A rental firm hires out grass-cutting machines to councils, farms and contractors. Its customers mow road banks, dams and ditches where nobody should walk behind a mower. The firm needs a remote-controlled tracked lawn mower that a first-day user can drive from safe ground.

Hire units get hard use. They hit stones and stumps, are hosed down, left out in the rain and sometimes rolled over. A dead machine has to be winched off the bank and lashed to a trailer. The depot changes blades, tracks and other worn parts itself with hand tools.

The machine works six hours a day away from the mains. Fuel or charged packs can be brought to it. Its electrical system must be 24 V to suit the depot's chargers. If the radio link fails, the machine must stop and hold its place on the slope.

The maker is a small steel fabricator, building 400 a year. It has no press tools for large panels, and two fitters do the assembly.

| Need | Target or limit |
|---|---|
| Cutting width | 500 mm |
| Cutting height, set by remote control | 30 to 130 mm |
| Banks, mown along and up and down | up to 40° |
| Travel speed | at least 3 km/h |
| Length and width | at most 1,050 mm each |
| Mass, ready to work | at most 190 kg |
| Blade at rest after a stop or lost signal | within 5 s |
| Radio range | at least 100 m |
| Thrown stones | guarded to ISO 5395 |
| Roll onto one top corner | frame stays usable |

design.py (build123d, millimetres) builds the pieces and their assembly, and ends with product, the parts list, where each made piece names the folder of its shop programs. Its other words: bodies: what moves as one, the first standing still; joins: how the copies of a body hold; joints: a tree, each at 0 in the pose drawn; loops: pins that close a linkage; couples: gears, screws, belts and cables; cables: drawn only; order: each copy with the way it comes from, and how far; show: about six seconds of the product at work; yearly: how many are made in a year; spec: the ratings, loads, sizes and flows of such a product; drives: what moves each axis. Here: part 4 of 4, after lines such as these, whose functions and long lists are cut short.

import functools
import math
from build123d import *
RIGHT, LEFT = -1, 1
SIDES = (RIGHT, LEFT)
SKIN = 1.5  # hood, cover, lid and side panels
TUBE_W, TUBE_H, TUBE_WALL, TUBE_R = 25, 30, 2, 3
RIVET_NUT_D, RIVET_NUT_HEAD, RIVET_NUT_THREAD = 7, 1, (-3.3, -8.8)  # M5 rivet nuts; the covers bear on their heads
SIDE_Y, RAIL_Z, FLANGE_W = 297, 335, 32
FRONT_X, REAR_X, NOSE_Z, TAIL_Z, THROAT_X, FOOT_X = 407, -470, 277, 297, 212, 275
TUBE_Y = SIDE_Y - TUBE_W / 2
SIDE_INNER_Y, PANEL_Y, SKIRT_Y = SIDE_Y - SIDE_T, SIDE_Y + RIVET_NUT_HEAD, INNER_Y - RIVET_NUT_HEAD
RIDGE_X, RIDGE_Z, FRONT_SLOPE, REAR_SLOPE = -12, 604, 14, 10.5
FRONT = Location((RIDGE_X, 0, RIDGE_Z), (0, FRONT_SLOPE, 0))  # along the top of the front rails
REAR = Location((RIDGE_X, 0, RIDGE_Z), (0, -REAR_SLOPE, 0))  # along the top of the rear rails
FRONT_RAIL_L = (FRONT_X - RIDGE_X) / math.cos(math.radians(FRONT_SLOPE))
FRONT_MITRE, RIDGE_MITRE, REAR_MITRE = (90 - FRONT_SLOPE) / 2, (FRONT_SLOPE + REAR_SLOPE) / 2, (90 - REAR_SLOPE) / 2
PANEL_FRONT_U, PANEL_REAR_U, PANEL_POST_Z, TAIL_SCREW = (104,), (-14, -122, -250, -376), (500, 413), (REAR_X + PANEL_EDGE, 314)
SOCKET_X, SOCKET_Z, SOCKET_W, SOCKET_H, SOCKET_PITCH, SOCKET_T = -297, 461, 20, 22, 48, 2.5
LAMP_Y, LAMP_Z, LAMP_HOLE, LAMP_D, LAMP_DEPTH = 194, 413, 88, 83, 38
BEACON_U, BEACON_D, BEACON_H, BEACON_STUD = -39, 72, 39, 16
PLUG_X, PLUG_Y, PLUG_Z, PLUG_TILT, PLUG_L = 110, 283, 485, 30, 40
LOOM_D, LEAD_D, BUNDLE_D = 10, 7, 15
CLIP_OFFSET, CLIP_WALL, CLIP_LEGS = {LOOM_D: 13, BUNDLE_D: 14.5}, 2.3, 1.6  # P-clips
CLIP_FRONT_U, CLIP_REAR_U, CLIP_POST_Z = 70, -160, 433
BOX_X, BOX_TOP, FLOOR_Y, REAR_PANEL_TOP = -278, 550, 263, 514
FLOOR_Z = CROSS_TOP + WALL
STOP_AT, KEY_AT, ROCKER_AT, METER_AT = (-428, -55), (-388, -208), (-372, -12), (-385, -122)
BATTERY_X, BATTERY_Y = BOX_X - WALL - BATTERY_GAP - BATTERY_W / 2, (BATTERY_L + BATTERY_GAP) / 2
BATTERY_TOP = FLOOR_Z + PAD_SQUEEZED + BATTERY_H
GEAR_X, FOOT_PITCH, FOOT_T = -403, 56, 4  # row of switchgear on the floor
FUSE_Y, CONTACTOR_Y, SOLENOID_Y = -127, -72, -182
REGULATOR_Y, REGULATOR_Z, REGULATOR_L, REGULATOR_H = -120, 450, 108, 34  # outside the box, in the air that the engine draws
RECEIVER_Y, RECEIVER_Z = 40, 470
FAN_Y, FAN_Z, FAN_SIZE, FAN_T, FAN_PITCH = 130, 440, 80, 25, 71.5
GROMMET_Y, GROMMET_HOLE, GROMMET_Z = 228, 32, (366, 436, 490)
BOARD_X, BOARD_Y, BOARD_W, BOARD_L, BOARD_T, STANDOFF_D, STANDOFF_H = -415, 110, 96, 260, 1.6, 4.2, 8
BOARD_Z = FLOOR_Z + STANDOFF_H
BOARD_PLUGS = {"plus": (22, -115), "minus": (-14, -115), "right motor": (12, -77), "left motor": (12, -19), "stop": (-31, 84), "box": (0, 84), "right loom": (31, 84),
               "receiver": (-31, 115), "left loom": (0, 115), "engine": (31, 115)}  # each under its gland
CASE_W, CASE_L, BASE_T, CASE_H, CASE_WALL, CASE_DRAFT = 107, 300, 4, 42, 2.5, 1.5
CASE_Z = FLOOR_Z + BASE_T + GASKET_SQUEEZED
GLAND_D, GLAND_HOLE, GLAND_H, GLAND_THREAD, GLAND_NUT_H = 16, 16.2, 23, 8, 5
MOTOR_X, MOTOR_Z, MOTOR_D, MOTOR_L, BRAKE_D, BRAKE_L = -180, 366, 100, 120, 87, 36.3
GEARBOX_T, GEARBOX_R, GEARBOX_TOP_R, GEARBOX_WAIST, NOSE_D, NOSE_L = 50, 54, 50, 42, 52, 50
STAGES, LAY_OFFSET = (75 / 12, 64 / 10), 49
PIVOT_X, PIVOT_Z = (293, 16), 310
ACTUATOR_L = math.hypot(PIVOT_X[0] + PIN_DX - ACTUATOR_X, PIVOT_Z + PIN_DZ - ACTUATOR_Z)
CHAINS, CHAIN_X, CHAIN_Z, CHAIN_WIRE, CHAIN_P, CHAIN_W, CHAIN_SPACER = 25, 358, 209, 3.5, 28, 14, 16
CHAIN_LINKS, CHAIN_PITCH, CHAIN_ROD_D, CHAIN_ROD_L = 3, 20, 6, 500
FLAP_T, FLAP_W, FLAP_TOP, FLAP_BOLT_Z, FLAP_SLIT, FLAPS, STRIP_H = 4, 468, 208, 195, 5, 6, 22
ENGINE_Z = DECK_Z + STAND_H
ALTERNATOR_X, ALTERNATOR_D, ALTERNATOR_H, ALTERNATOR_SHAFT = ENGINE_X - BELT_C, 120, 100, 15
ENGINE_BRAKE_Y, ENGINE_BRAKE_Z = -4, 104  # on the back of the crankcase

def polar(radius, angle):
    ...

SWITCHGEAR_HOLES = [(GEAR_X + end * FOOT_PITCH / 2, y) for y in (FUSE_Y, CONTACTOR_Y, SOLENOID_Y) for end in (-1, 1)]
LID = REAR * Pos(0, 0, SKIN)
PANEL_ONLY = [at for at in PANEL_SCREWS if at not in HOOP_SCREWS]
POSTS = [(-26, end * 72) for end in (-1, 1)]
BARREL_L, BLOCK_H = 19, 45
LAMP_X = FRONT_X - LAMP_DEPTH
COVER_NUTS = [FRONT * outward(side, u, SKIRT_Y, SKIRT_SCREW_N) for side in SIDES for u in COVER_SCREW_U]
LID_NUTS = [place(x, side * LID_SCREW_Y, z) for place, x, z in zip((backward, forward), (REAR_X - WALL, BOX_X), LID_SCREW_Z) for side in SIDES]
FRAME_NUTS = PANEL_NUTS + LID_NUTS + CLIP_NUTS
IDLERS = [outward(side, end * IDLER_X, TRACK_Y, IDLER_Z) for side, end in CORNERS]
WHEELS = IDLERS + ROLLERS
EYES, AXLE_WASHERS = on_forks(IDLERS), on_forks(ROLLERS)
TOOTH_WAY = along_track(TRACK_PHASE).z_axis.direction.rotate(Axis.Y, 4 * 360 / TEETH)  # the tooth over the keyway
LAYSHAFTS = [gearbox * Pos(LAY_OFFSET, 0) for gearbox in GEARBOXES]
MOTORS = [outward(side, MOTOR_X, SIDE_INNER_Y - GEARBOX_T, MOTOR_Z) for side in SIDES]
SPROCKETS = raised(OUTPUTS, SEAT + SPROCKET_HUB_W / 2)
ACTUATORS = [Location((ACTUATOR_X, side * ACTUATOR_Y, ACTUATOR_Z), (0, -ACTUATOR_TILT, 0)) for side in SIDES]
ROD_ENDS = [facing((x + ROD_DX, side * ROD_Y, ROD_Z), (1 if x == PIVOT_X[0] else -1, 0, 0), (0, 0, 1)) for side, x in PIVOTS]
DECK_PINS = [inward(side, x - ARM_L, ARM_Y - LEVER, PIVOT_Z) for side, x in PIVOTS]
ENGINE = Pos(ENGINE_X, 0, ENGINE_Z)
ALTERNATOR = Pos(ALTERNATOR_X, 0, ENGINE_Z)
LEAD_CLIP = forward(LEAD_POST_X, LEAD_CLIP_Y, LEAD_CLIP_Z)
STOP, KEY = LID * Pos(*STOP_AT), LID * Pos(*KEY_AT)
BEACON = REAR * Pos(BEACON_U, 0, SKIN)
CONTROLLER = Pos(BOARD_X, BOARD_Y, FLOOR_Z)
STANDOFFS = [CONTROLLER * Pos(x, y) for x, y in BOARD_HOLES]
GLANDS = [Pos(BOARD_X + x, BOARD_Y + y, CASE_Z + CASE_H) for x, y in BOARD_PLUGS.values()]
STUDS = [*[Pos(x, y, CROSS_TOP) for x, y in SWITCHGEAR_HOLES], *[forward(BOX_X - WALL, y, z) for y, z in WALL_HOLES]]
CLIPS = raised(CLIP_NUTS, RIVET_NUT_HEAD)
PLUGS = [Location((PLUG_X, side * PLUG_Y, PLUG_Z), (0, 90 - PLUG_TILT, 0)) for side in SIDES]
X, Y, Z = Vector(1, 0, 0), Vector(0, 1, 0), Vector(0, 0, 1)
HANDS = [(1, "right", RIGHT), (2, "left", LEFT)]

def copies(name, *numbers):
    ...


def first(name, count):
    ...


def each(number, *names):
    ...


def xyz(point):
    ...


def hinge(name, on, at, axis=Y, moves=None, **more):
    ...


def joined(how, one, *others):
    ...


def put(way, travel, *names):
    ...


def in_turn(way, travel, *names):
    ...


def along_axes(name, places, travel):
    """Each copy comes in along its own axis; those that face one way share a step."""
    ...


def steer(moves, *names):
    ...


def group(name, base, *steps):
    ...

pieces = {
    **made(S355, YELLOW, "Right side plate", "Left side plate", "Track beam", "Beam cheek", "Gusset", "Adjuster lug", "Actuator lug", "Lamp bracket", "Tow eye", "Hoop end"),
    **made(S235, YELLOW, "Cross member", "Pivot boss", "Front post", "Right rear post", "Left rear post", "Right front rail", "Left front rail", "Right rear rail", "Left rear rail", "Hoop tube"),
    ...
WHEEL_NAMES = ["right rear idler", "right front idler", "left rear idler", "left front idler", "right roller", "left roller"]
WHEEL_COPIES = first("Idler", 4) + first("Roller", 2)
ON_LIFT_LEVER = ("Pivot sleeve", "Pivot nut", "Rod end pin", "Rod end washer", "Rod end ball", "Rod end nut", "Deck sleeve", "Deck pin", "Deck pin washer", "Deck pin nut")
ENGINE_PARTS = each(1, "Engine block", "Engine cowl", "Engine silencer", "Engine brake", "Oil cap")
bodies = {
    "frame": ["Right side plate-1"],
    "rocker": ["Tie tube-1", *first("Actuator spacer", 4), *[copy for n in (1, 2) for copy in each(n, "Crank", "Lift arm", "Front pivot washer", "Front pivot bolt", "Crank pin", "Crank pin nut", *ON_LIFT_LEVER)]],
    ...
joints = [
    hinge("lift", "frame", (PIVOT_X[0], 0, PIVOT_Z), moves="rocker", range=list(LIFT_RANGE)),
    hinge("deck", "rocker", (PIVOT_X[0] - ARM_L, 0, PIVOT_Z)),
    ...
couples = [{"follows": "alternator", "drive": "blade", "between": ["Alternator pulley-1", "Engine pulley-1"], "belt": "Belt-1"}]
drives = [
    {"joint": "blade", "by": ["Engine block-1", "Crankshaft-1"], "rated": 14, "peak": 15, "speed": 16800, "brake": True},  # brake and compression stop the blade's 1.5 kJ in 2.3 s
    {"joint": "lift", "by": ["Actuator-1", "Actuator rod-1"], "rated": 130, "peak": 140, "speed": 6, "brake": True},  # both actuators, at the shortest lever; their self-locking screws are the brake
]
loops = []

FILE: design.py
joins = [
    *joined("weld", "Battery tray-1", "Cross member-1", "Cross member-2", "Battery fence-1"),
    *joined("glue", "Battery tray-1", "Battery pad-1"),
    *joined("weld", "Rear panel-1", "Cross member-1", "Right rear post-1", "Left rear post-1"),
    *joined("weld", "Grille-1", *first("Front post", 2)),
    *joined("weld", "Cross member-3", *first("Lamp bracket", 2)),
    *joined("press", "Battery tray-1", *first("Clinch nut", 2), *first("Clinch stud", len(STUDS)), *first("Controller stud", 4)),
    *joined("weld", "Cross member-4", *first("Tow eye", 2)),
    *joined("press", "Controller base-1", *first("Standoff", len(STANDOFFS))),
    *joined("glue", "Controller base-1", "Controller gasket-1", *first("Gap pad", 4)),
    *joined("press", "Hood-1", *first("Hood screw", 4)),
    *joined("weld", "Hoop tube-1", *first("Hoop end", 2)),
    *joined("glue", "Engine cowl-1", "Fuel label-1"),
    *joined("weld", "Tie tube-1", *first("Crank", 2), *first("Lift arm", 2)),
    *joined("weld", "Deck-1", *first("Deck shoulder", 2), *first("Deck lug", 2), *first("Rear deck lug", 2), *first("Chain hanger", 4)),
    *joined("press", "Deck-1", *first("Belt cover nut", 6)),
    *joined("weld", "Engine stand-1", "Belt guard-1", "Front belt guard-1", "Lead post-1"),
    *joined("press", "Engine stand-1", *first("Alternator nut", 4)),
    *joined("press", "Blade hub-1", "Hub plug-1", *first("Drive pin", 2)),
    *joined("snap", "Lid-1", "Light switch-1", "Charge meter-1"),
    *joined("rests", "Transmitter-1", "Top cover-1"),  # while the machine is parked; at work the operator carries it
]
RIVETED = [*[f"{hand} {tube}-1" for hand in ("Right", "Left") for tube, holes in (("front rail", PANEL_FRONT_U), ("rear rail", PANEL_REAR_U), ("rear post", PANEL_POST_Z)) for _ in holes],
           *[wall for wall in ("Rear panel-1", "Battery tray-1") for _ in SIDES],
           *[tube for n, hand, _ in HANDS for tube in (f"{hand.title()} rear rail-1", f"{hand.title()} front rail-1", f"Front post-{n}")],
           *["Top cover-1" for _ in COVER_NUTS]]
joins += [[wall, f"Rivet nut-{n}", "crimp"] for n, wall in enumerate(RIVETED, 1)]
for n in range(1, 5):
    joins += joined("press", f"Pivot boss-{n}", *each(n, "Outer pivot bush", "Inner pivot bush"))
joins += [[*each(n, "Adjuster eye", "Adjuster screw"), "weld"] for n in range(1, len(EYES) + 1)]
for k, wheel_copy in enumerate(WHEEL_COPIES):
    joins += joined("press", wheel_copy, *copies("Bearing outer ring", 2 * k + 1, 2 * k + 2))

for n, hand, side in HANDS:
    plate, front_rail, rear_rail, rear_post = each(1, *[f"{hand.title()} {name}" for name in ("side plate", "front rail", "rear rail", "rear post")])
    joins += joined("weld", plate, *first("Cross member", 4), f"Track beam-{n}", f"Front post-{n}", rear_post, *copies("Pivot boss", n, n + 2), *copies("Actuator lug", 2 * n - 1, 2 * n), *copies("Gusset", 2 * n - 1, 2 * n))
    joins += joined("weld", f"Track beam-{n}", f"Beam cheek-{n}", *copies("Gusset", 2 * n - 1, 2 * n), *copies("Adjuster lug", 2 * n - 1, 2 * n))
    joins += joined("weld", f"Beam cheek-{n}", *copies("Adjuster lug", 2 * n + 3, 2 * n + 4)) + joined("press", f"Deck lug-{n}", f"Deck bush-{n}")
    joins += joined("weld", front_rail, f"Front post-{n}", rear_rail) + joined("weld", rear_rail, rear_post) + joined("glue", plate, f"Tail washer-{n}")
    bodies |= {
        f"{hand} sprocket": each(n, "Sprocket", "Gearbox output", "Sprocket key", "Sprocket washer", "Sprocket bolt"),
        f"{hand} layshaft": [f"Gearbox layshaft-{n}"],
        f"{hand} armature": [f"Motor armature-{n}"],
        f"{hand} bell crank": [*each(n, "Bell crank", "Rear pivot washer", "Rear pivot bolt"), *each(n + 2, *ON_LIFT_LEVER)],
        f"{hand} rod": [f"Lift rod-{n}", *copies("Rod end", n, n + 2), *copies("Jam nut", n, n + 2)],
        f"{hand} actuator": [f"Actuator-{n}"],
        f"{hand} actuator rod": [f"Actuator rod-{n}"],
    }
    joints += [
        hinge(f"{hand} track", "frame", SPROCKETS[n - 1], moves=f"{hand} sprocket"),
        hinge(f"{hand} layshaft", "frame", LAYSHAFTS[n - 1]),
        hinge(f"{hand} armature", "frame", MOTORS[n - 1]),
        hinge(f"{hand} bell crank", "frame", (PIVOT_X[1], side * SIDE_Y, PIVOT_Z)),
        hinge(f"{hand} rod", "rocker", ROD_ENDS[n - 1]),
        hinge(f"{hand} actuator", "frame", ACTUATORS[n - 1]),
        {"name": f"{hand} stroke", "type": "slide", "on": f"{hand} actuator", "moves": f"{hand} actuator rod", "at": xyz(ACTUATORS[n - 1]), "axis": xyz(ACTUATORS[n - 1].x_axis.direction)},
    ]
    loops += [
        {"between": [f"{hand} rod", f"{hand} bell crank"], "at": xyz(ROD_ENDS[n + 1]), "axis": xyz(Y)},
        {"between": ["deck", f"{hand} bell crank"], "type": "slot", "along": xyz(X), "at": xyz(DECK_PINS[n + 1]), "axis": xyz(Y)},
        {"between": [f"{hand} actuator rod", "rocker"], "at": xyz(ACTUATORS[n - 1] * Pos(ACTUATOR_L, 0)), "axis": xyz(Y)},
    ]
    couples += [
        {"follows": f"{hand} layshaft", "drive": f"{hand} track", "ratio": -STAGES[1], "between": each(n, "Gearbox layshaft", "Gearbox output"), "unit": True},
        {"follows": f"{hand} armature", "drive": f"{hand} layshaft", "ratio": -STAGES[0], "between": each(n, "Motor armature", "Gearbox layshaft"), "unit": True},
        *[{"follows": name, "drive": f"{hand} track", "between": [wheel_copy, f"Sprocket-{n}"], "belt": f"Track-{n}"} for name, wheel_copy in zip(WHEEL_NAMES, WHEEL_COPIES) if name.startswith(hand)],
    ]
    drives += [{"joint": f"{hand} track", "by": each(n, "Drive motor", "Motor armature"), "rated": 68, "peak": 94, "speed": 600, "brake": True}]  # at 40 A and 55 A

# Welding
order = [
    group("box", "Battery tray-1", put(-Z, 25, *first("Clinch nut", 2), *first("Controller stud", 4), *first("Clinch stud", len(SWITCHGEAR_HOLES))),
          put(-X, 15, *first("Clinch stud", len(STUDS))[len(SWITCHGEAR_HOLES):]), put(Z, 20, "Battery fence-1")),
    {"put": ["Right side plate-1"]},
    put(Y, 40, *first("Cross member", 4)),
    put(Y, 40, *copies("Pivot boss", 1, 3)),
    put(Y, 60, "Left side plate-1"),
    put(-Y, 40, *copies("Pivot boss", 2, 4)),
    put(-X, 30, *first("Tow eye", 2)),
    put(Z, 60, "@box", *first("Actuator lug", 4), *first("Lamp bracket", 2)),
    put(Z, 60, *first("Front post", 2), "Right rear post-1", "Left rear post-1"),
    put(Z, 60, "Right front rail-1", "Left front rail-1"),
    put(Z, 60, "Right rear rail-1", "Left rear rail-1"),
    put(-X, 30, "Rear panel-1"),
    put(X, 60, "Grille-1"),
]
for n, hand, side in HANDS:
    order += [
        # Tabs set the cheek; it is welded on a gauge 0.3 longer than a wheel with its collars, and the axles' bolts draw it home
        group(f"{hand} beam", f"Track beam-{n}", put(-Z, 30, f"Beam cheek-{n}"), put(Y * side, 30, *copies("Adjuster lug", 2 * n - 1, 2 * n)),
              put(-Y * side, 30, *copies("Adjuster lug", 2 * n + 3, 2 * n + 4))),
        put(Y * side, 60, f"@{hand} beam"),
        put(Z, 30, *copies("Gusset", 2 * n - 1, 2 * n)),
    ]

# After reaming and coating
for n, hand, side in HANDS:
    order += [put(Y * side, 30, *copies("Outer pivot bush", n, n + 2), f"Tail washer-{n}"), put(-Y * side, 30, *copies("Inner pivot bush", n, n + 2))]
order += along_axes("Rivet nut", FRAME_NUTS, 15)

# Wheels and adjusters
for k, (name, wheel_copy, place) in enumerate(zip(WHEEL_NAMES, WHEEL_COPIES, WHEELS)):
    out, n = place.z_axis.direction, k + 1
    way = -Z if k >= len(IDLERS) else X * math.copysign(1, place.position.X)
    order += [
        # Each bearing is pressed in from its own side, by its outer ring, up to its circlip
        group(name, wheel_copy, put(-out, 30, f"Circlip-{2 * n - 1}"), put(out, 30, f"Circlip-{2 * n}"),
              put(-out, 30, *each(2 * n - 1, "Bearing inner ring", "Bearing outer ring")), put(out, 70, f"Axle-{n}"), put(out, 30, *each(2 * n, "Bearing inner ring", "Bearing outer ring")),
              put(-out, 15, f"Axle collar-{2 * n - 1}"), put(out, 15, f"Axle collar-{2 * n}")),
        put(way, 150, f"@{name}"),
    ]
    if k >= len(IDLERS):
        order += [step for m, away in ((n - 4, out), (n - 2, -out)) for step in in_turn(away, 25, *each(m, "Axle washer", "Axle bolt"))]
    else:
        for m, away in ((n, out), (n + 4, -out)):
            order += [
                group(f"adjuster {m}", f"Adjuster eye-{m}", put(-way, 20, f"Adjuster screw-{m}"), *in_turn(-way, 60, *each(m, "Adjuster nut", "Adjuster washer"))),
                put(way, 180, f"@adjuster {m}"),
                put(-way, 45, f"Adjuster lock nut-{m}"),
                *in_turn(away, 45, *each(m, "Eye washer", "Eye bolt")),
            ]

# Drives and lift
order += [
    put(-Y, 60, *copies("Pivot sleeve", 1, 3)),
    put(Y, 60, *copies("Pivot sleeve", 2, 4)),
    # The rocker is welded on a jig taken from the frame, with 0.3 over each sleeve, and its bolts draw it home
    group("rocker", "Tie tube-1", put(-Y, 70, "Lift arm-1"), put(Y, 70, "Lift arm-2"), put(-Y, 20, "Crank-1"), put(Y, 20, "Crank-2")),
    steer([Z * 48, Y * -700], "@rocker"),
]
for n, hand, side in HANDS:
    out = Y * side
    order += [
        group(f"{hand} gearmotor", each(n, "Gearbox", "Gearbox output", "Gearbox layshaft", "Drive motor", "Motor armature", "Motor brake"), put(TOOTH_WAY, 20, f"Sprocket key-{n}")),
        steer([-out * 125, -Z * 450], f"@{hand} gearmotor"),
        put(out, 25, *first("Gearbox bolt", 4 * n)[-4:]),
        *in_turn(out, 60, *each(n, "Sprocket", "Sprocket washer", "Sprocket bolt")),
        put(-out, 30, f"Bell crank-{n}"),
        *in_turn(out, 80, *each(n, "Front pivot washer", "Front pivot bolt", "Rear pivot washer", "Rear pivot bolt")),
        put(-out, 20, *copies("Pivot nut", n, n + 2)),
    ]

# Cutter deck, built on a bench and raised into the frame
order += [
    group("power unit", "Engine stand-1",
          put(-X, 20, "Belt guard-1"),
          put(X, 20, "Front belt guard-1"),
          put(Z, 20, "Lead post-1"),
          put(-Z, 15, *first("Alternator nut", 4)),
          *in_turn(X, 15, "Lead clip-1", "Lead clip screw-1"),
          put(Z, 130, "Alternator-1", "Alternator rotor-1"),
          put(Z, 120, *first("Alternator washer", 4)),
          put(Z, 120, *first("Alternator bolt", 4)),
          put(Z, 100, *ENGINE_PARTS, "Crankshaft-1"),
          put(Z, 15, "Fuel label-1"),
          put(-Z, 25, *first("Engine bolt", 3)),
          put(X, 15, "Crankshaft key-1", "Alternator key-1"),
          put(-Z, 80, "Engine pulley-1", "Alternator pulley-1"),
          *in_turn(-Z, 25, "Pulley washer-1", "Pulley bolt-1"),
          {"put": ["Belt-1"], "in_place": "wound"},  # laid into its grooves with the alternator slid forward
          put(Z, 130, "Tension lock nut-1"),
          put(-X, 40, "Tension screw-1")),
    group("hub", "Blade hub-1", put(-Z, 20, "Hub plug-1", *first("Drive pin", 2))),
    group("curtain", "Chain rod-1",
          *[step for n in range(1, CHAINS) for step in in_turn(Y, CHAIN_ROD_L - CHAIN_PITCH * (n - 1), *each(n, "Chain", "Chain spacer"))],
          *in_turn(Y, 20, f"Chain-{CHAINS}", "Chain rod inner nut-2"),
          put(-Y, 20, "Chain rod inner nut-1")),
    group("deck", "Deck-1",
          put(Z, 20, *first("Deck lug", 2), *first("Rear deck lug", 2), *first("Belt cover nut", 6)),
          put(-Z, 20, *first("Chain hanger", 4)),
          *[step for n, _, side in HANDS for step in (put(Y * side, 40, *each(n, "Deck shoulder", "Deck bush")), put(Y * side, 20, *copies("Deck sleeve", n, n + 2)))],
          put(Z, 100, "@power unit"),
          put(Z, 25, *first("Stand bolt", 6)),
          put(-Z, 20, *first("Stand nut", 6)),
          put(-Z, 120, "Belt cover-1"),
          put(-Z, 20, *first("Belt cover bolt", 6)),
          *in_turn(-Z, 120, "@hub", "Blade-1", "Blade washer-1", "Blade bolt-1"),
          steer([X * 18, Z * -150], "@curtain"),
          *[step for n, _, side in HANDS for step in in_turn(Y * side, 20, *each(n, "Chain rod washer", "Chain rod bolt"))],
          *in_turn(-X, 20, "Rear flap-1", "Flap strip-1"),
          put(-X, 25, *first("Flap bolt", FLAPS)),
          put(X, 15, *first("Flap nut", FLAPS))),
    put(-Z, 520, "@deck"),
]
for n, hand, side in HANDS:
    out = Y * side
    order += [
        steer([-out * 25, X * 70, Z * 350], *copies("Deck pin washer", n, n + 2)),
        steer([-out * 40, X * 70, Z * 350], *copies("Deck pin", n, n + 2)),
        put(out, 14, *copies("Deck pin nut", n, n + 2)),
        steer([out * 36, X * -45, out * 80], f"Rod end pin-{n}"),
        put(out, 85, f"Rod end pin-{n + 2}"),
        steer([Z * 28, Z * 6 - X * 8, out * 5, X * -45, out * 80], *each(n, "Actuator", "Actuator rod")),
        put(out, 40, f"Actuator bolt-{n}"),
        put(-out, 20, f"Actuator nut-{n}"),
        put(X, 30, *copies("Actuator spacer", 2 * n - 1, 2 * n)),
        put(out, 85, f"Crank pin-{n}"),
        steer([-out * 18, X * -30, Z * 300], f"Crank pin nut-{n}"),
        steer([-out * 30, X * -30, Z * 300], *copies("Rod end washer", n, n + 2)),
        group(f"{hand} rod", f"Lift rod-{n}", put(X, 25, f"Jam nut-{n}"), put(-X, 25, f"Jam nut-{n + 2}"),
              put(X, 25, *each(n, "Rod end", "Rod end ball")), put(-X, 25, *each(n + 2, "Rod end", "Rod end ball"))),
        steer([-out * 32, X * -30, Z * 300], f"@{hand} rod"),
        steer([-out * 20, X * -30, Z * 300], *copies("Rod end nut", n, n + 2)),
        {"put": [f"Track-{n}"], "in_place": "wound"},  # levered over the wheels with both idlers drawn in
    ]

# Electrics and bodywork
UP_FRONT, UP_REAR = FRONT.z_axis.direction, REAR.z_axis.direction
order += [
    put(X, 15, *first("Grommet", 6)),
    group("controller", "Controller base-1", put(-Z, 15, *first("Standoff", len(STANDOFFS))), put(Z, 15, "Controller gasket-1", *first("Gap pad", 4)),
          put(Z, 20, "Controller board-1"), put(Z, 15, *first("Board screw", len(STANDOFFS)))),
    group("controller cover", "Controller cover-1", put(Z, 15, *first("Gland", len(GLANDS))), put(-Z, 50, *first("Gland nut", len(GLANDS)))),
    *[steer([Z * 80, X * 8, Z * 170], name) for name in ("@controller", "@controller cover")],
    put(Z, 250, *each(1, "Fuse holder", "Contactor", "Starter solenoid")),
    put(Z, 20, *first("Controller washer", 4)),
    put(Z, 20, *first("Controller nut", 4), *first("Stud nut", len(SWITCHGEAR_HOLES))),
    put(Z, 150, "Fan-1"),
    put(-X, 40, *first("Fan screw", 4)),
    put(X, 15, *first("Fan nut", 4)),
    steer([X * 15, Z * 150], "Receiver-1", "Regulator-1"),
    steer([X * 40, Z * 150], *first("Stud nut", len(STUDS))[len(SWITCHGEAR_HOLES):]),
    *in_turn(Z, 250, "Battery pad-1", *first("Battery", 2), "Battery strap-1"),
    put(Z, 250, *first("Strap bolt", 2)),
    *[put(X, 60, *each(n, "Lamp", "Lamp lens")) for n in (1, 2)],
    put(-X, 15, *first("Lamp nut", 2)),
    *along_axes("Loom clip", CLIPS, 15),
    *along_axes("Clip screw", CLIPS, 35),
    put(-Y, 60, "Actuator plug-1"),
    put(Y, 60, "Actuator plug-2"),
    group("lid", "Lid-1",
          put(UP_REAR, 40, "Stop button-1", "Stop button head-1"),
          put(UP_REAR, 40, "Key switch-1", "Light switch-1", "Charge meter-1"),
          put(-UP_REAR, 20, *first("Switch ring", 2)),
          put(-UP_REAR, 20, "Stop button contacts-1", "Key switch contacts-1")),
    put(Z, 80, "@lid"),
    *along_axes("Lid screw", LID_NUTS, 18),
    group("hood", "Hood-1", put(UP_FRONT, 45, *first("Hood screw", 4))),
    put(UP_FRONT, 80, "@hood"),
    put(-UP_FRONT, 15, *first("Hood washer", 4)),
    put(-UP_FRONT, 15, *first("Hood nut", 4)),
    group("cover", "Top cover-1", *[put(Y * side, 15, *copies("Rivet nut", len(FRAME_NUTS) + 2 * n - 1, len(FRAME_NUTS) + 2 * n)) for n, _, side in HANDS],
          put(UP_REAR, 30, "Beacon-1", "Beacon lens-1"), put(-UP_REAR, 20, "Beacon nut-1")),
    put(Z, 60, "@cover"),
    *along_axes("Cover screw", COVER_NUTS, 40),
    group("right panel", "Right panel-1", put(-Y, 25, "Charge socket-1"), put(-Y, 15, *first("Socket screw", 2)), put(Y, 10, *first("Socket nut", 2))),
    steer([Y * -12, Z * 10, Y * -10], "@right panel"),
    steer([Y * 5, Z * 320], "Left panel-1"),
    put(-Y, 18, *first("Panel screw", len(PANEL_ONLY)), "Tail screw-1"),
    put(Y, 18, *first("Panel screw", 2 * len(PANEL_ONLY))[len(PANEL_ONLY):], "Tail screw-2"),
    # The hoop is welded 0.5 wide, to slip over the panels, and its screws draw the ends home
    group("hoop", "Hoop tube-1", *[put(Y * side, 20, f"Hoop end-{n}") for n, _, side in HANDS]),
    put(Z, 60, "@hoop"),
    put(-Y, 22, *first("Hoop screw", 2)),
    put(Y, 22, *copies("Hoop screw", 3, 4)),
    put(Z, 60, "Transmitter-1"),
]


def run(d, body, *corners):
    """Points along a cable on one body, with its corners rounded to four diameters where there is room."""
    corners = [Vector(xyz(corner)) for corner in corners]
    legs = [b - a for a, b in zip(corners, corners[1:])]
    points = [(corners[0], legs[0])]
    for corner, before, after in zip(corners[1:], legs, legs[1:]):
        room = [leg.length * (0.9 if leg is legs[0] or leg is legs[-1] else 0.49) for leg in (before, after)]
        lead = min(4.5 * d * math.tan(math.radians(before.get_angle(after)) / 2) + d, *room)
        points += [(corner - before.normalized() * lead, before), (corner + after.normalized() * lead, after)]
    return [[body, xyz(point), xyz(way.normalized())] for point, way in [*points, (corners[-1], legs[-1])]]


def cable(d, finish, *corners, moving=None):
    """A cable on the frame; moving = (body, corners) goes on from there in a free loop."""
    return {"d": d, "finish": finish, "through": run(d, "frame", *corners) + (run(d, *moving) if moving else [])}


def board_cable(plug_name, d, finish, z, *corners, moving=None):
    """A cable that rises from one of the board's plugs through its gland to z, and goes on from there."""
    x, y, _ = xyz(CONTROLLER * Pos(*BOARD_PLUGS[plug_name]))
    rest = cable(d, finish, (x, y, CASE_Z + CASE_H + GLAND_H), (x, y, z), *corners, moving=moving)
    return {**rest, "through": [["frame", [x, y, BOARD_Z + BOARD_T], xyz(Z)], *rest["through"]]}


def branch(loom, d, finish, *corners):
    """A lead that runs from the board inside a loom's sleeve, and leaves it at its own first corner."""
    rest, start, points = cable(d, finish, *corners), Vector(xyz(corners[0])), [Vector(point) for _, point, _ in loom["through"]]
    detours = [(start - a).length + (b - start).length - (b - a).length for a, b in zip(points, points[1:])]
    return {**rest, "through": loom["through"][:detours.index(min(detours)) + 1] + rest["through"]}


def down_to(place, z):
    """The last two corners of a cable that comes along z to a place above or below it."""
    x, y, end = xyz(place)
    return (x, y, z), (x, y, end)


def terminal(switch, x, y):
    return switch * Pos(x, y, -BLOCK_H)


def through_wall(side, level, y=0, z=0, before=50, after=40):
    """Two corners on either side of a grommet."""
    return [(BOX_X + x, side * (GROMMET_Y + y), GROMMET_Z[level] + z) for x in (-before, after)]


def down_the_post(x, y, z):
    """Two corners of an engine lead, which passes x, y from the middle of the clip on the deck."""
    at = (LEAD_CLIP * Pos(-CLIP_OFFSET[BUNDLE_D], 0, BUNDLE_D / 2 + CLIP_WALL)).position
    return (at.X + x, at.Y + y, 490), (at.X + x, at.Y + y, ENGINE_Z + z)


RED, DARK, LOOM = "#b01818 rubber", "black rubber", "black plastic"
MAIN, HEAVY, THIN, PAIR = 8, 6.5, 2.5, 4  # 16 mm2, 10 mm2, 1 mm2 and 2 x 0.75 mm2
POST_X, POST_Z = BATTERY_X + POSTS[0][0], BATTERY_TOP + 7
PLUS_Y, LINK_Y = -BATTERY_Y - POSTS[1][1], BATTERY_Y - POSTS[1][1]
FUSE_IN, FUSE_OUT, FUSE_SMALL = (GEAR_X, FUSE_Y - 16, FLOOR_Z + 38), (GEAR_X, FUSE_Y + 16, FLOOR_Z + 31), (GEAR_X - 14, FUSE_Y, FLOOR_Z + 24)
CONTACTOR_TOP, SOLENOID_TOP = FLOOR_Z + 58, FLOOR_Z + 46
REGULATOR_X, REGULATOR_END = BOX_X + 26, REGULATOR_Y - REGULATOR_L / 2
MINUS = (POST_X, -PLUS_Y, BATTERY_TOP + 11)
LOOM_Y, LOOM_N = TUBE_Y - CLIP_OFFSET[LOOM_D], -TUBE_H - RIVET_NUT_HEAD - CLIP_WALL - LOOM_D / 2
BRAKE_Y, SOCKET_Y = SIDE_INNER_Y - GEARBOX_T - MOTOR_L - BRAKE_L / 2, 18 - PANEL_Y - SKIN
LANE_X, BOX_LOOM_X, BOX_LOOM_Z = -366, -408, 452  # where the cables cross the box
BOX_LOOM_FOOT = CONTROLLER * Pos(*BOARD_PLUGS["box"], 76)
BOX_LOOM = board_cable("box", 9, LOOM, BOX_LOOM_Z, (BOX_LOOM_X, 120, BOX_LOOM_Z), (BOX_LOOM_X, METER_AT[1], BOX_LOOM_Z), LID * Pos(*METER_AT, -40), LID * Pos(*METER_AT, -16))

# Rails: battery, 2 x 12 V 20 Ah, through the 100 A fuse; the regulator holds it at 28 V and gives up to 35 A; the socket charges it through the 10 A fuse.
#   Safety 24 V 2.6 A: 10 A fuse, key switch, stop button; then the contactor's coil, and the board's stop plug, which feeds the track brakes, the engine's brake solenoid, relay K3,
#   12 V 0.5 A for the gates and 5 V 0.1 A for the logic. Either switch opens the contactor, closes all three brakes and stops the engine, even while the motors coast.
#   Drive 24 V, 80 A rated and 110 A for seconds: contactor, board; from it, by a 10 A fuse on the board, the auxiliaries.
# Track motors, 40 A rated and 55 A peak: a MOSFET bridge each, cooled through the controller's base; XT60, 2 x 6 mm2.
# The small leads, 0.75 mm2, end in latching plugs, and only the two side looms, which carry like loads, have the same number of poles:
#   Side looms, 6 poles: track brake 0.83 A (low-side switch), actuator 1.5 A (relays K1 and K2), lamp 0.4 A (low-side switch).
#   Engine, 4 poles: the brake solenoid, 0.42 A (low-side switch); the magneto and its earth, which K3 joins whenever that switch is off.
#     The engine runs only while the solenoid is fed, so a broken lead or a pulled plug stops it too.
#   Box loom, 10 poles: the coil of the starter's solenoid (low-side switch; the starter takes 50 A); beacon, fan and meter (auxiliary rail); light switch (input).
#   Stop, 2 poles. Receiver, 3 poles: 5 V and serial input.
# The firmware has to: brake and stop the engine when the radio is lost, and start nothing until the sticks are centred;
#   by the board's tilt sensor, refuse to raise the nose past 30 degrees, ramp the tracks at 0.5 m/s2 on a bank, and stop engine and tracks past 35 nose up or 50 any other way;
#   lower the current as the bridges' thermistor passes 85 C, and the speed on a long climb until the regulator carries it;
#   and above 29 V, downhill, slow to a crawl and brake in the shorted windings instead of charging
cables = [
    cable(MAIN, DARK, (POST_X, 4 - LINK_Y, POST_Z), (POST_X, LINK_Y - 4, POST_Z)),
    cable(MAIN, RED, (POST_X - 4, PLUS_Y, POST_Z), (POST_X - 45, PLUS_Y, POST_Z), *down_to(FUSE_IN, 430)),
    cable(MAIN, RED, Vector(FUSE_OUT) - X * 3, Vector(FUSE_OUT) - X * 45, (GEAR_X - 45, CONTACTOR_Y - 13, CONTACTOR_TOP + 14), (GEAR_X - 3, CONTACTOR_Y - 13, CONTACTOR_TOP + 12)),
    board_cable("plus", MAIN, RED, 426, *down_to((GEAR_X, CONTACTOR_Y + 13, CONTACTOR_TOP + 14), 426)),
    board_cable("minus", MAIN, DARK, 470, (POST_X - 40, -PLUS_Y, POST_Z), (POST_X - 4, -PLUS_Y, POST_Z)),
    # Starter and engine
    cable(HEAVY, RED, Vector(FUSE_OUT) + X * 3, Vector(FUSE_OUT) + X * 35, (GEAR_X + 35, SOLENOID_Y + 12, SOLENOID_TOP + 10), (GEAR_X + 3, SOLENOID_Y + 12, SOLENOID_TOP + 10)),
    cable(HEAVY, RED, *down_to((GEAR_X, SOLENOID_Y - 12, SOLENOID_TOP + 14), 450)[::-1], (LANE_X, -140, 450), (LANE_X, GROMMET_Y, 448), *through_wall(LEFT, 1, 0, 5, 30, 45), (-228, 215, 475),
          moving=("deck", *down_the_post(-2, 3.4, 70), ENGINE * Pos(-77, 92, 70))),
    cable(HEAVY, DARK, (POST_X, 4 - PLUS_Y, POST_Z), (POST_X, 205, POST_Z), *through_wall(LEFT, 1, -4, -3, 50, 40), (-236, 200, 462),
          moving=("deck", *down_the_post(-2, -3.4, 50), ENGINE * Pos(-130, 20, 50), ENGINE * Pos(-82.5, 20, 50))),
    board_cable("engine", HEAVY, DARK, 424, *through_wall(LEFT, 1, 4, -3, 35, 58), (-212, 222, 470),
                moving=("deck", *down_the_post(4, 0, 84), ENGINE * Pos(-105, 45, ENGINE_BRAKE_Z - 8), ENGINE * Pos(-105, ENGINE_BRAKE_Y + 22, ENGINE_BRAKE_Z))),
    # Charging
    cable(9, DARK, (REGULATOR_X, REGULATOR_END, 462), (REGULATOR_X, -208, 462), (-218, -205, 490), moving=("deck", *down_to(ALTERNATOR * Pos(-20, -30, ALTERNATOR_H), 490))),
    cable(HEAVY, RED, (REGULATOR_X, REGULATOR_END, 433), (REGULATOR_X, -GROMMET_Y, 433), (-375, -GROMMET_Y, 433), *down_to((GEAR_X, SOLENOID_Y + 12, SOLENOID_TOP + 14), 420)),
    cable(HEAVY, DARK, (REGULATOR_X, REGULATOR_END, 441), (REGULATOR_X, -GROMMET_Y, 441), (-330, -GROMMET_Y, 441), (-330, -195, 530), *down_to(MINUS, 532)),
    cable(THIN, RED, (SOCKET_X, SOCKET_Y, SOCKET_Z - 4), (SOCKET_X, -250, SOCKET_Z - 4), (-380, -250, SOCKET_Z - 4), *down_to(Vector(FUSE_SMALL) + X * 28, 405)),
    cable(THIN, DARK, (SOCKET_X, SOCKET_Y, SOCKET_Z + 4), (SOCKET_X, -205, SOCKET_Z + 4), (SOCKET_X, -205, 520), (POST_X, 120, 520), (POST_X, -PLUS_Y - 20, POST_Z), (POST_X, -PLUS_Y - 4, POST_Z)),
    # Key, stop button and contactor coil
    cable(THIN, RED, *down_to(FUSE_SMALL, 420)[::-1], (-420, -200, 450), *down_to(terminal(KEY, -5, -12), 465)),
    cable(THIN, RED, *down_to(terminal(KEY, -5, 12), 470)[::-1], (-430, -170, 468), *down_to(terminal(STOP, -5, -12), 465)),
    cable(THIN, RED, *down_to(terminal(STOP, -5, 12), 440)[::-1], *down_to((GEAR_X - 15, CONTACTOR_Y - 3, CONTACTOR_TOP), 420)),
    board_cable("stop", 5, DARK, 414, (-432, 165, 414), (-443, -20, 412), *down_to((GEAR_X - 15, CONTACTOR_Y + 6, CONTACTOR_TOP), 405)),
    # The box loom ends at the meter; the other small loads branch off it
    BOX_LOOM,
    branch(BOX_LOOM, PAIR, DARK, (BOX_LOOM_X, 40, BOX_LOOM_Z), (BOX_LOOM_X, 10, BOX_LOOM_Z), *down_to(LID * Pos(*ROCKER_AT, -17), 495)),
    branch(BOX_LOOM, PAIR, DARK, (BOX_LOOM_X, -60, BOX_LOOM_Z), (BOX_LOOM_X, -85, BOX_LOOM_Z), (-450, -150, 400), (-450, SOLENOID_Y, 350), (GEAR_X - 21, SOLENOID_Y, 350)),
    branch(BOX_LOOM, PAIR, DARK, BOX_LOOM_FOOT, (*xyz(BOX_LOOM_FOOT)[:2], FAN_Z), (REAR_X + 12, 194, FAN_Z), (REAR_X + 12, FAN_Y + FAN_SIZE / 2, FAN_Z)),
    branch(BOX_LOOM, PAIR, DARK, BOX_LOOM_FOOT, (*xyz(BOX_LOOM_FOOT)[:2], 500), (-370, 218, 500), *through_wall(LEFT, 2, -5, 4, 40, 30), REAR * Pos(CLIP_REAR_U, LOOM_Y - 18, LOOM_N), REAR * Pos(BEACON_U, LOOM_Y - 18, LOOM_N),
          BEACON * Pos(0, 0, LOOM_N), BEACON * Pos(0, 0, -BEACON_STUD)),
    board_cable("receiver", 5, DARK, 480, (-415, 210, 480), (-370, 219, 484), *through_wall(LEFT, 2, -5, -4, 40, 22), (BOX_X + 12, 130, RECEIVER_Z + 10), (BOX_X + 12, RECEIVER_Y + 21, RECEIVER_Z + 10)),
]
for n, hand, side in HANDS:
    plug, actuator = PLUGS[n - 1], ACTUATORS[n - 1]
    motor_way = (430, (LANE_X, BOARD_Y + BOARD_PLUGS[f"{hand} motor"][1] + side * 55, 430), (LANE_X, side * 195, 412), (-340, side * GROMMET_Y, GROMMET_Z[0]))
    loom_way = (GROMMET_Z[2],) if side == LEFT else (468, (LANE_X, 120, 468), (LANE_X, -GROMMET_Y, 472))
    to_brake = lambda radius: (MOTOR_X + polar(radius, 150)[0], side * BRAKE_Y, MOTOR_Z + polar(radius, 150)[1])
    loom = board_cable(f"{hand} loom", LOOM_D, LOOM, *loom_way, *through_wall(side, 2, 4, 0, 25, 34), REAR * Pos(CLIP_REAR_U - 40, side * LOOM_Y, LOOM_N), (RIDGE_X, side * LOOM_Y, RIDGE_Z + LOOM_N - 0.8),
                       FRONT * Pos(FRONT_RAIL_L + LOOM_N * math.tan(math.radians(FRONT_MITRE)), side * LOOM_Y, LOOM_N), (FRONT_X + LOOM_N, side * LOOM_Y, LAMP_Z - 18), (LAMP_X + 7, side * (LAMP_Y + 27), LAMP_Z - 18))
    cables += [
        board_cable(f"{hand} motor", 10, DARK, *motor_way, (MOTOR_X - MOTOR_D / 2 - 14, side * GROMMET_Y, MOTOR_Z)),
        # Each side loom ends at its lamp; brake and actuator branch off it
        loom,
        branch(loom, PAIR, DARK, *through_wall(side, 2, 4, 0, -3, 24), (-254, side * 252, 460), (-254, side * 250, 405), (-256, side * 150, 400), to_brake(BRAKE_D), to_brake(BRAKE_D / 2)),
        branch(loom, LEAD_D, LOOM, *[FRONT * Pos(u, side * LOOM_Y, LOOM_N) for u in (25, CLIP_FRONT_U - 22)], plug * Pos(0, 0, -65), plug * Pos(0, 0, PLUG_L / 2)),
        cable(LEAD_D, LOOM, plug * Pos(0, 0, PLUG_L / 2), plug * Pos(0, 0, 50), (185, side * PLUG_Y, 510),
              moving=(f"{hand} actuator", actuator * Pos(152, 0, 102), actuator * Pos(152, 0, 66), actuator * Pos(30, 0, 63))),
    ]

product = {
    "name": "Remote-controlled tracked slope mower",
    "yearly": 400,
    "pieces": pieces,
    "bodies": bodies,
    "joins": joins,
    "joints": joints,
    "loops": loops,
    "couples": couples,
    "drives": drives,
    "cables": cables,
    "order": order,
    "show": [
        {"move": {"blade": 720}, "light": True, "seconds": 1},
        {"move": {"lift": -40, "blade": 2160}, "seconds": 1.5},
        {"move": {"right track": 360, "left track": 360, "blade": 4320}, "seconds": 2, "steady": True},
        {"move": {"right track": 540, "left track": 180, "blade": 5400}, "seconds": 1, "steady": True},
        {"move": {"lift": 0, "blade": 6120}, "seconds": 1},
    ],
    "spec": {"size": [946, 924, None], "grams": 150000, "volts": 24},
}
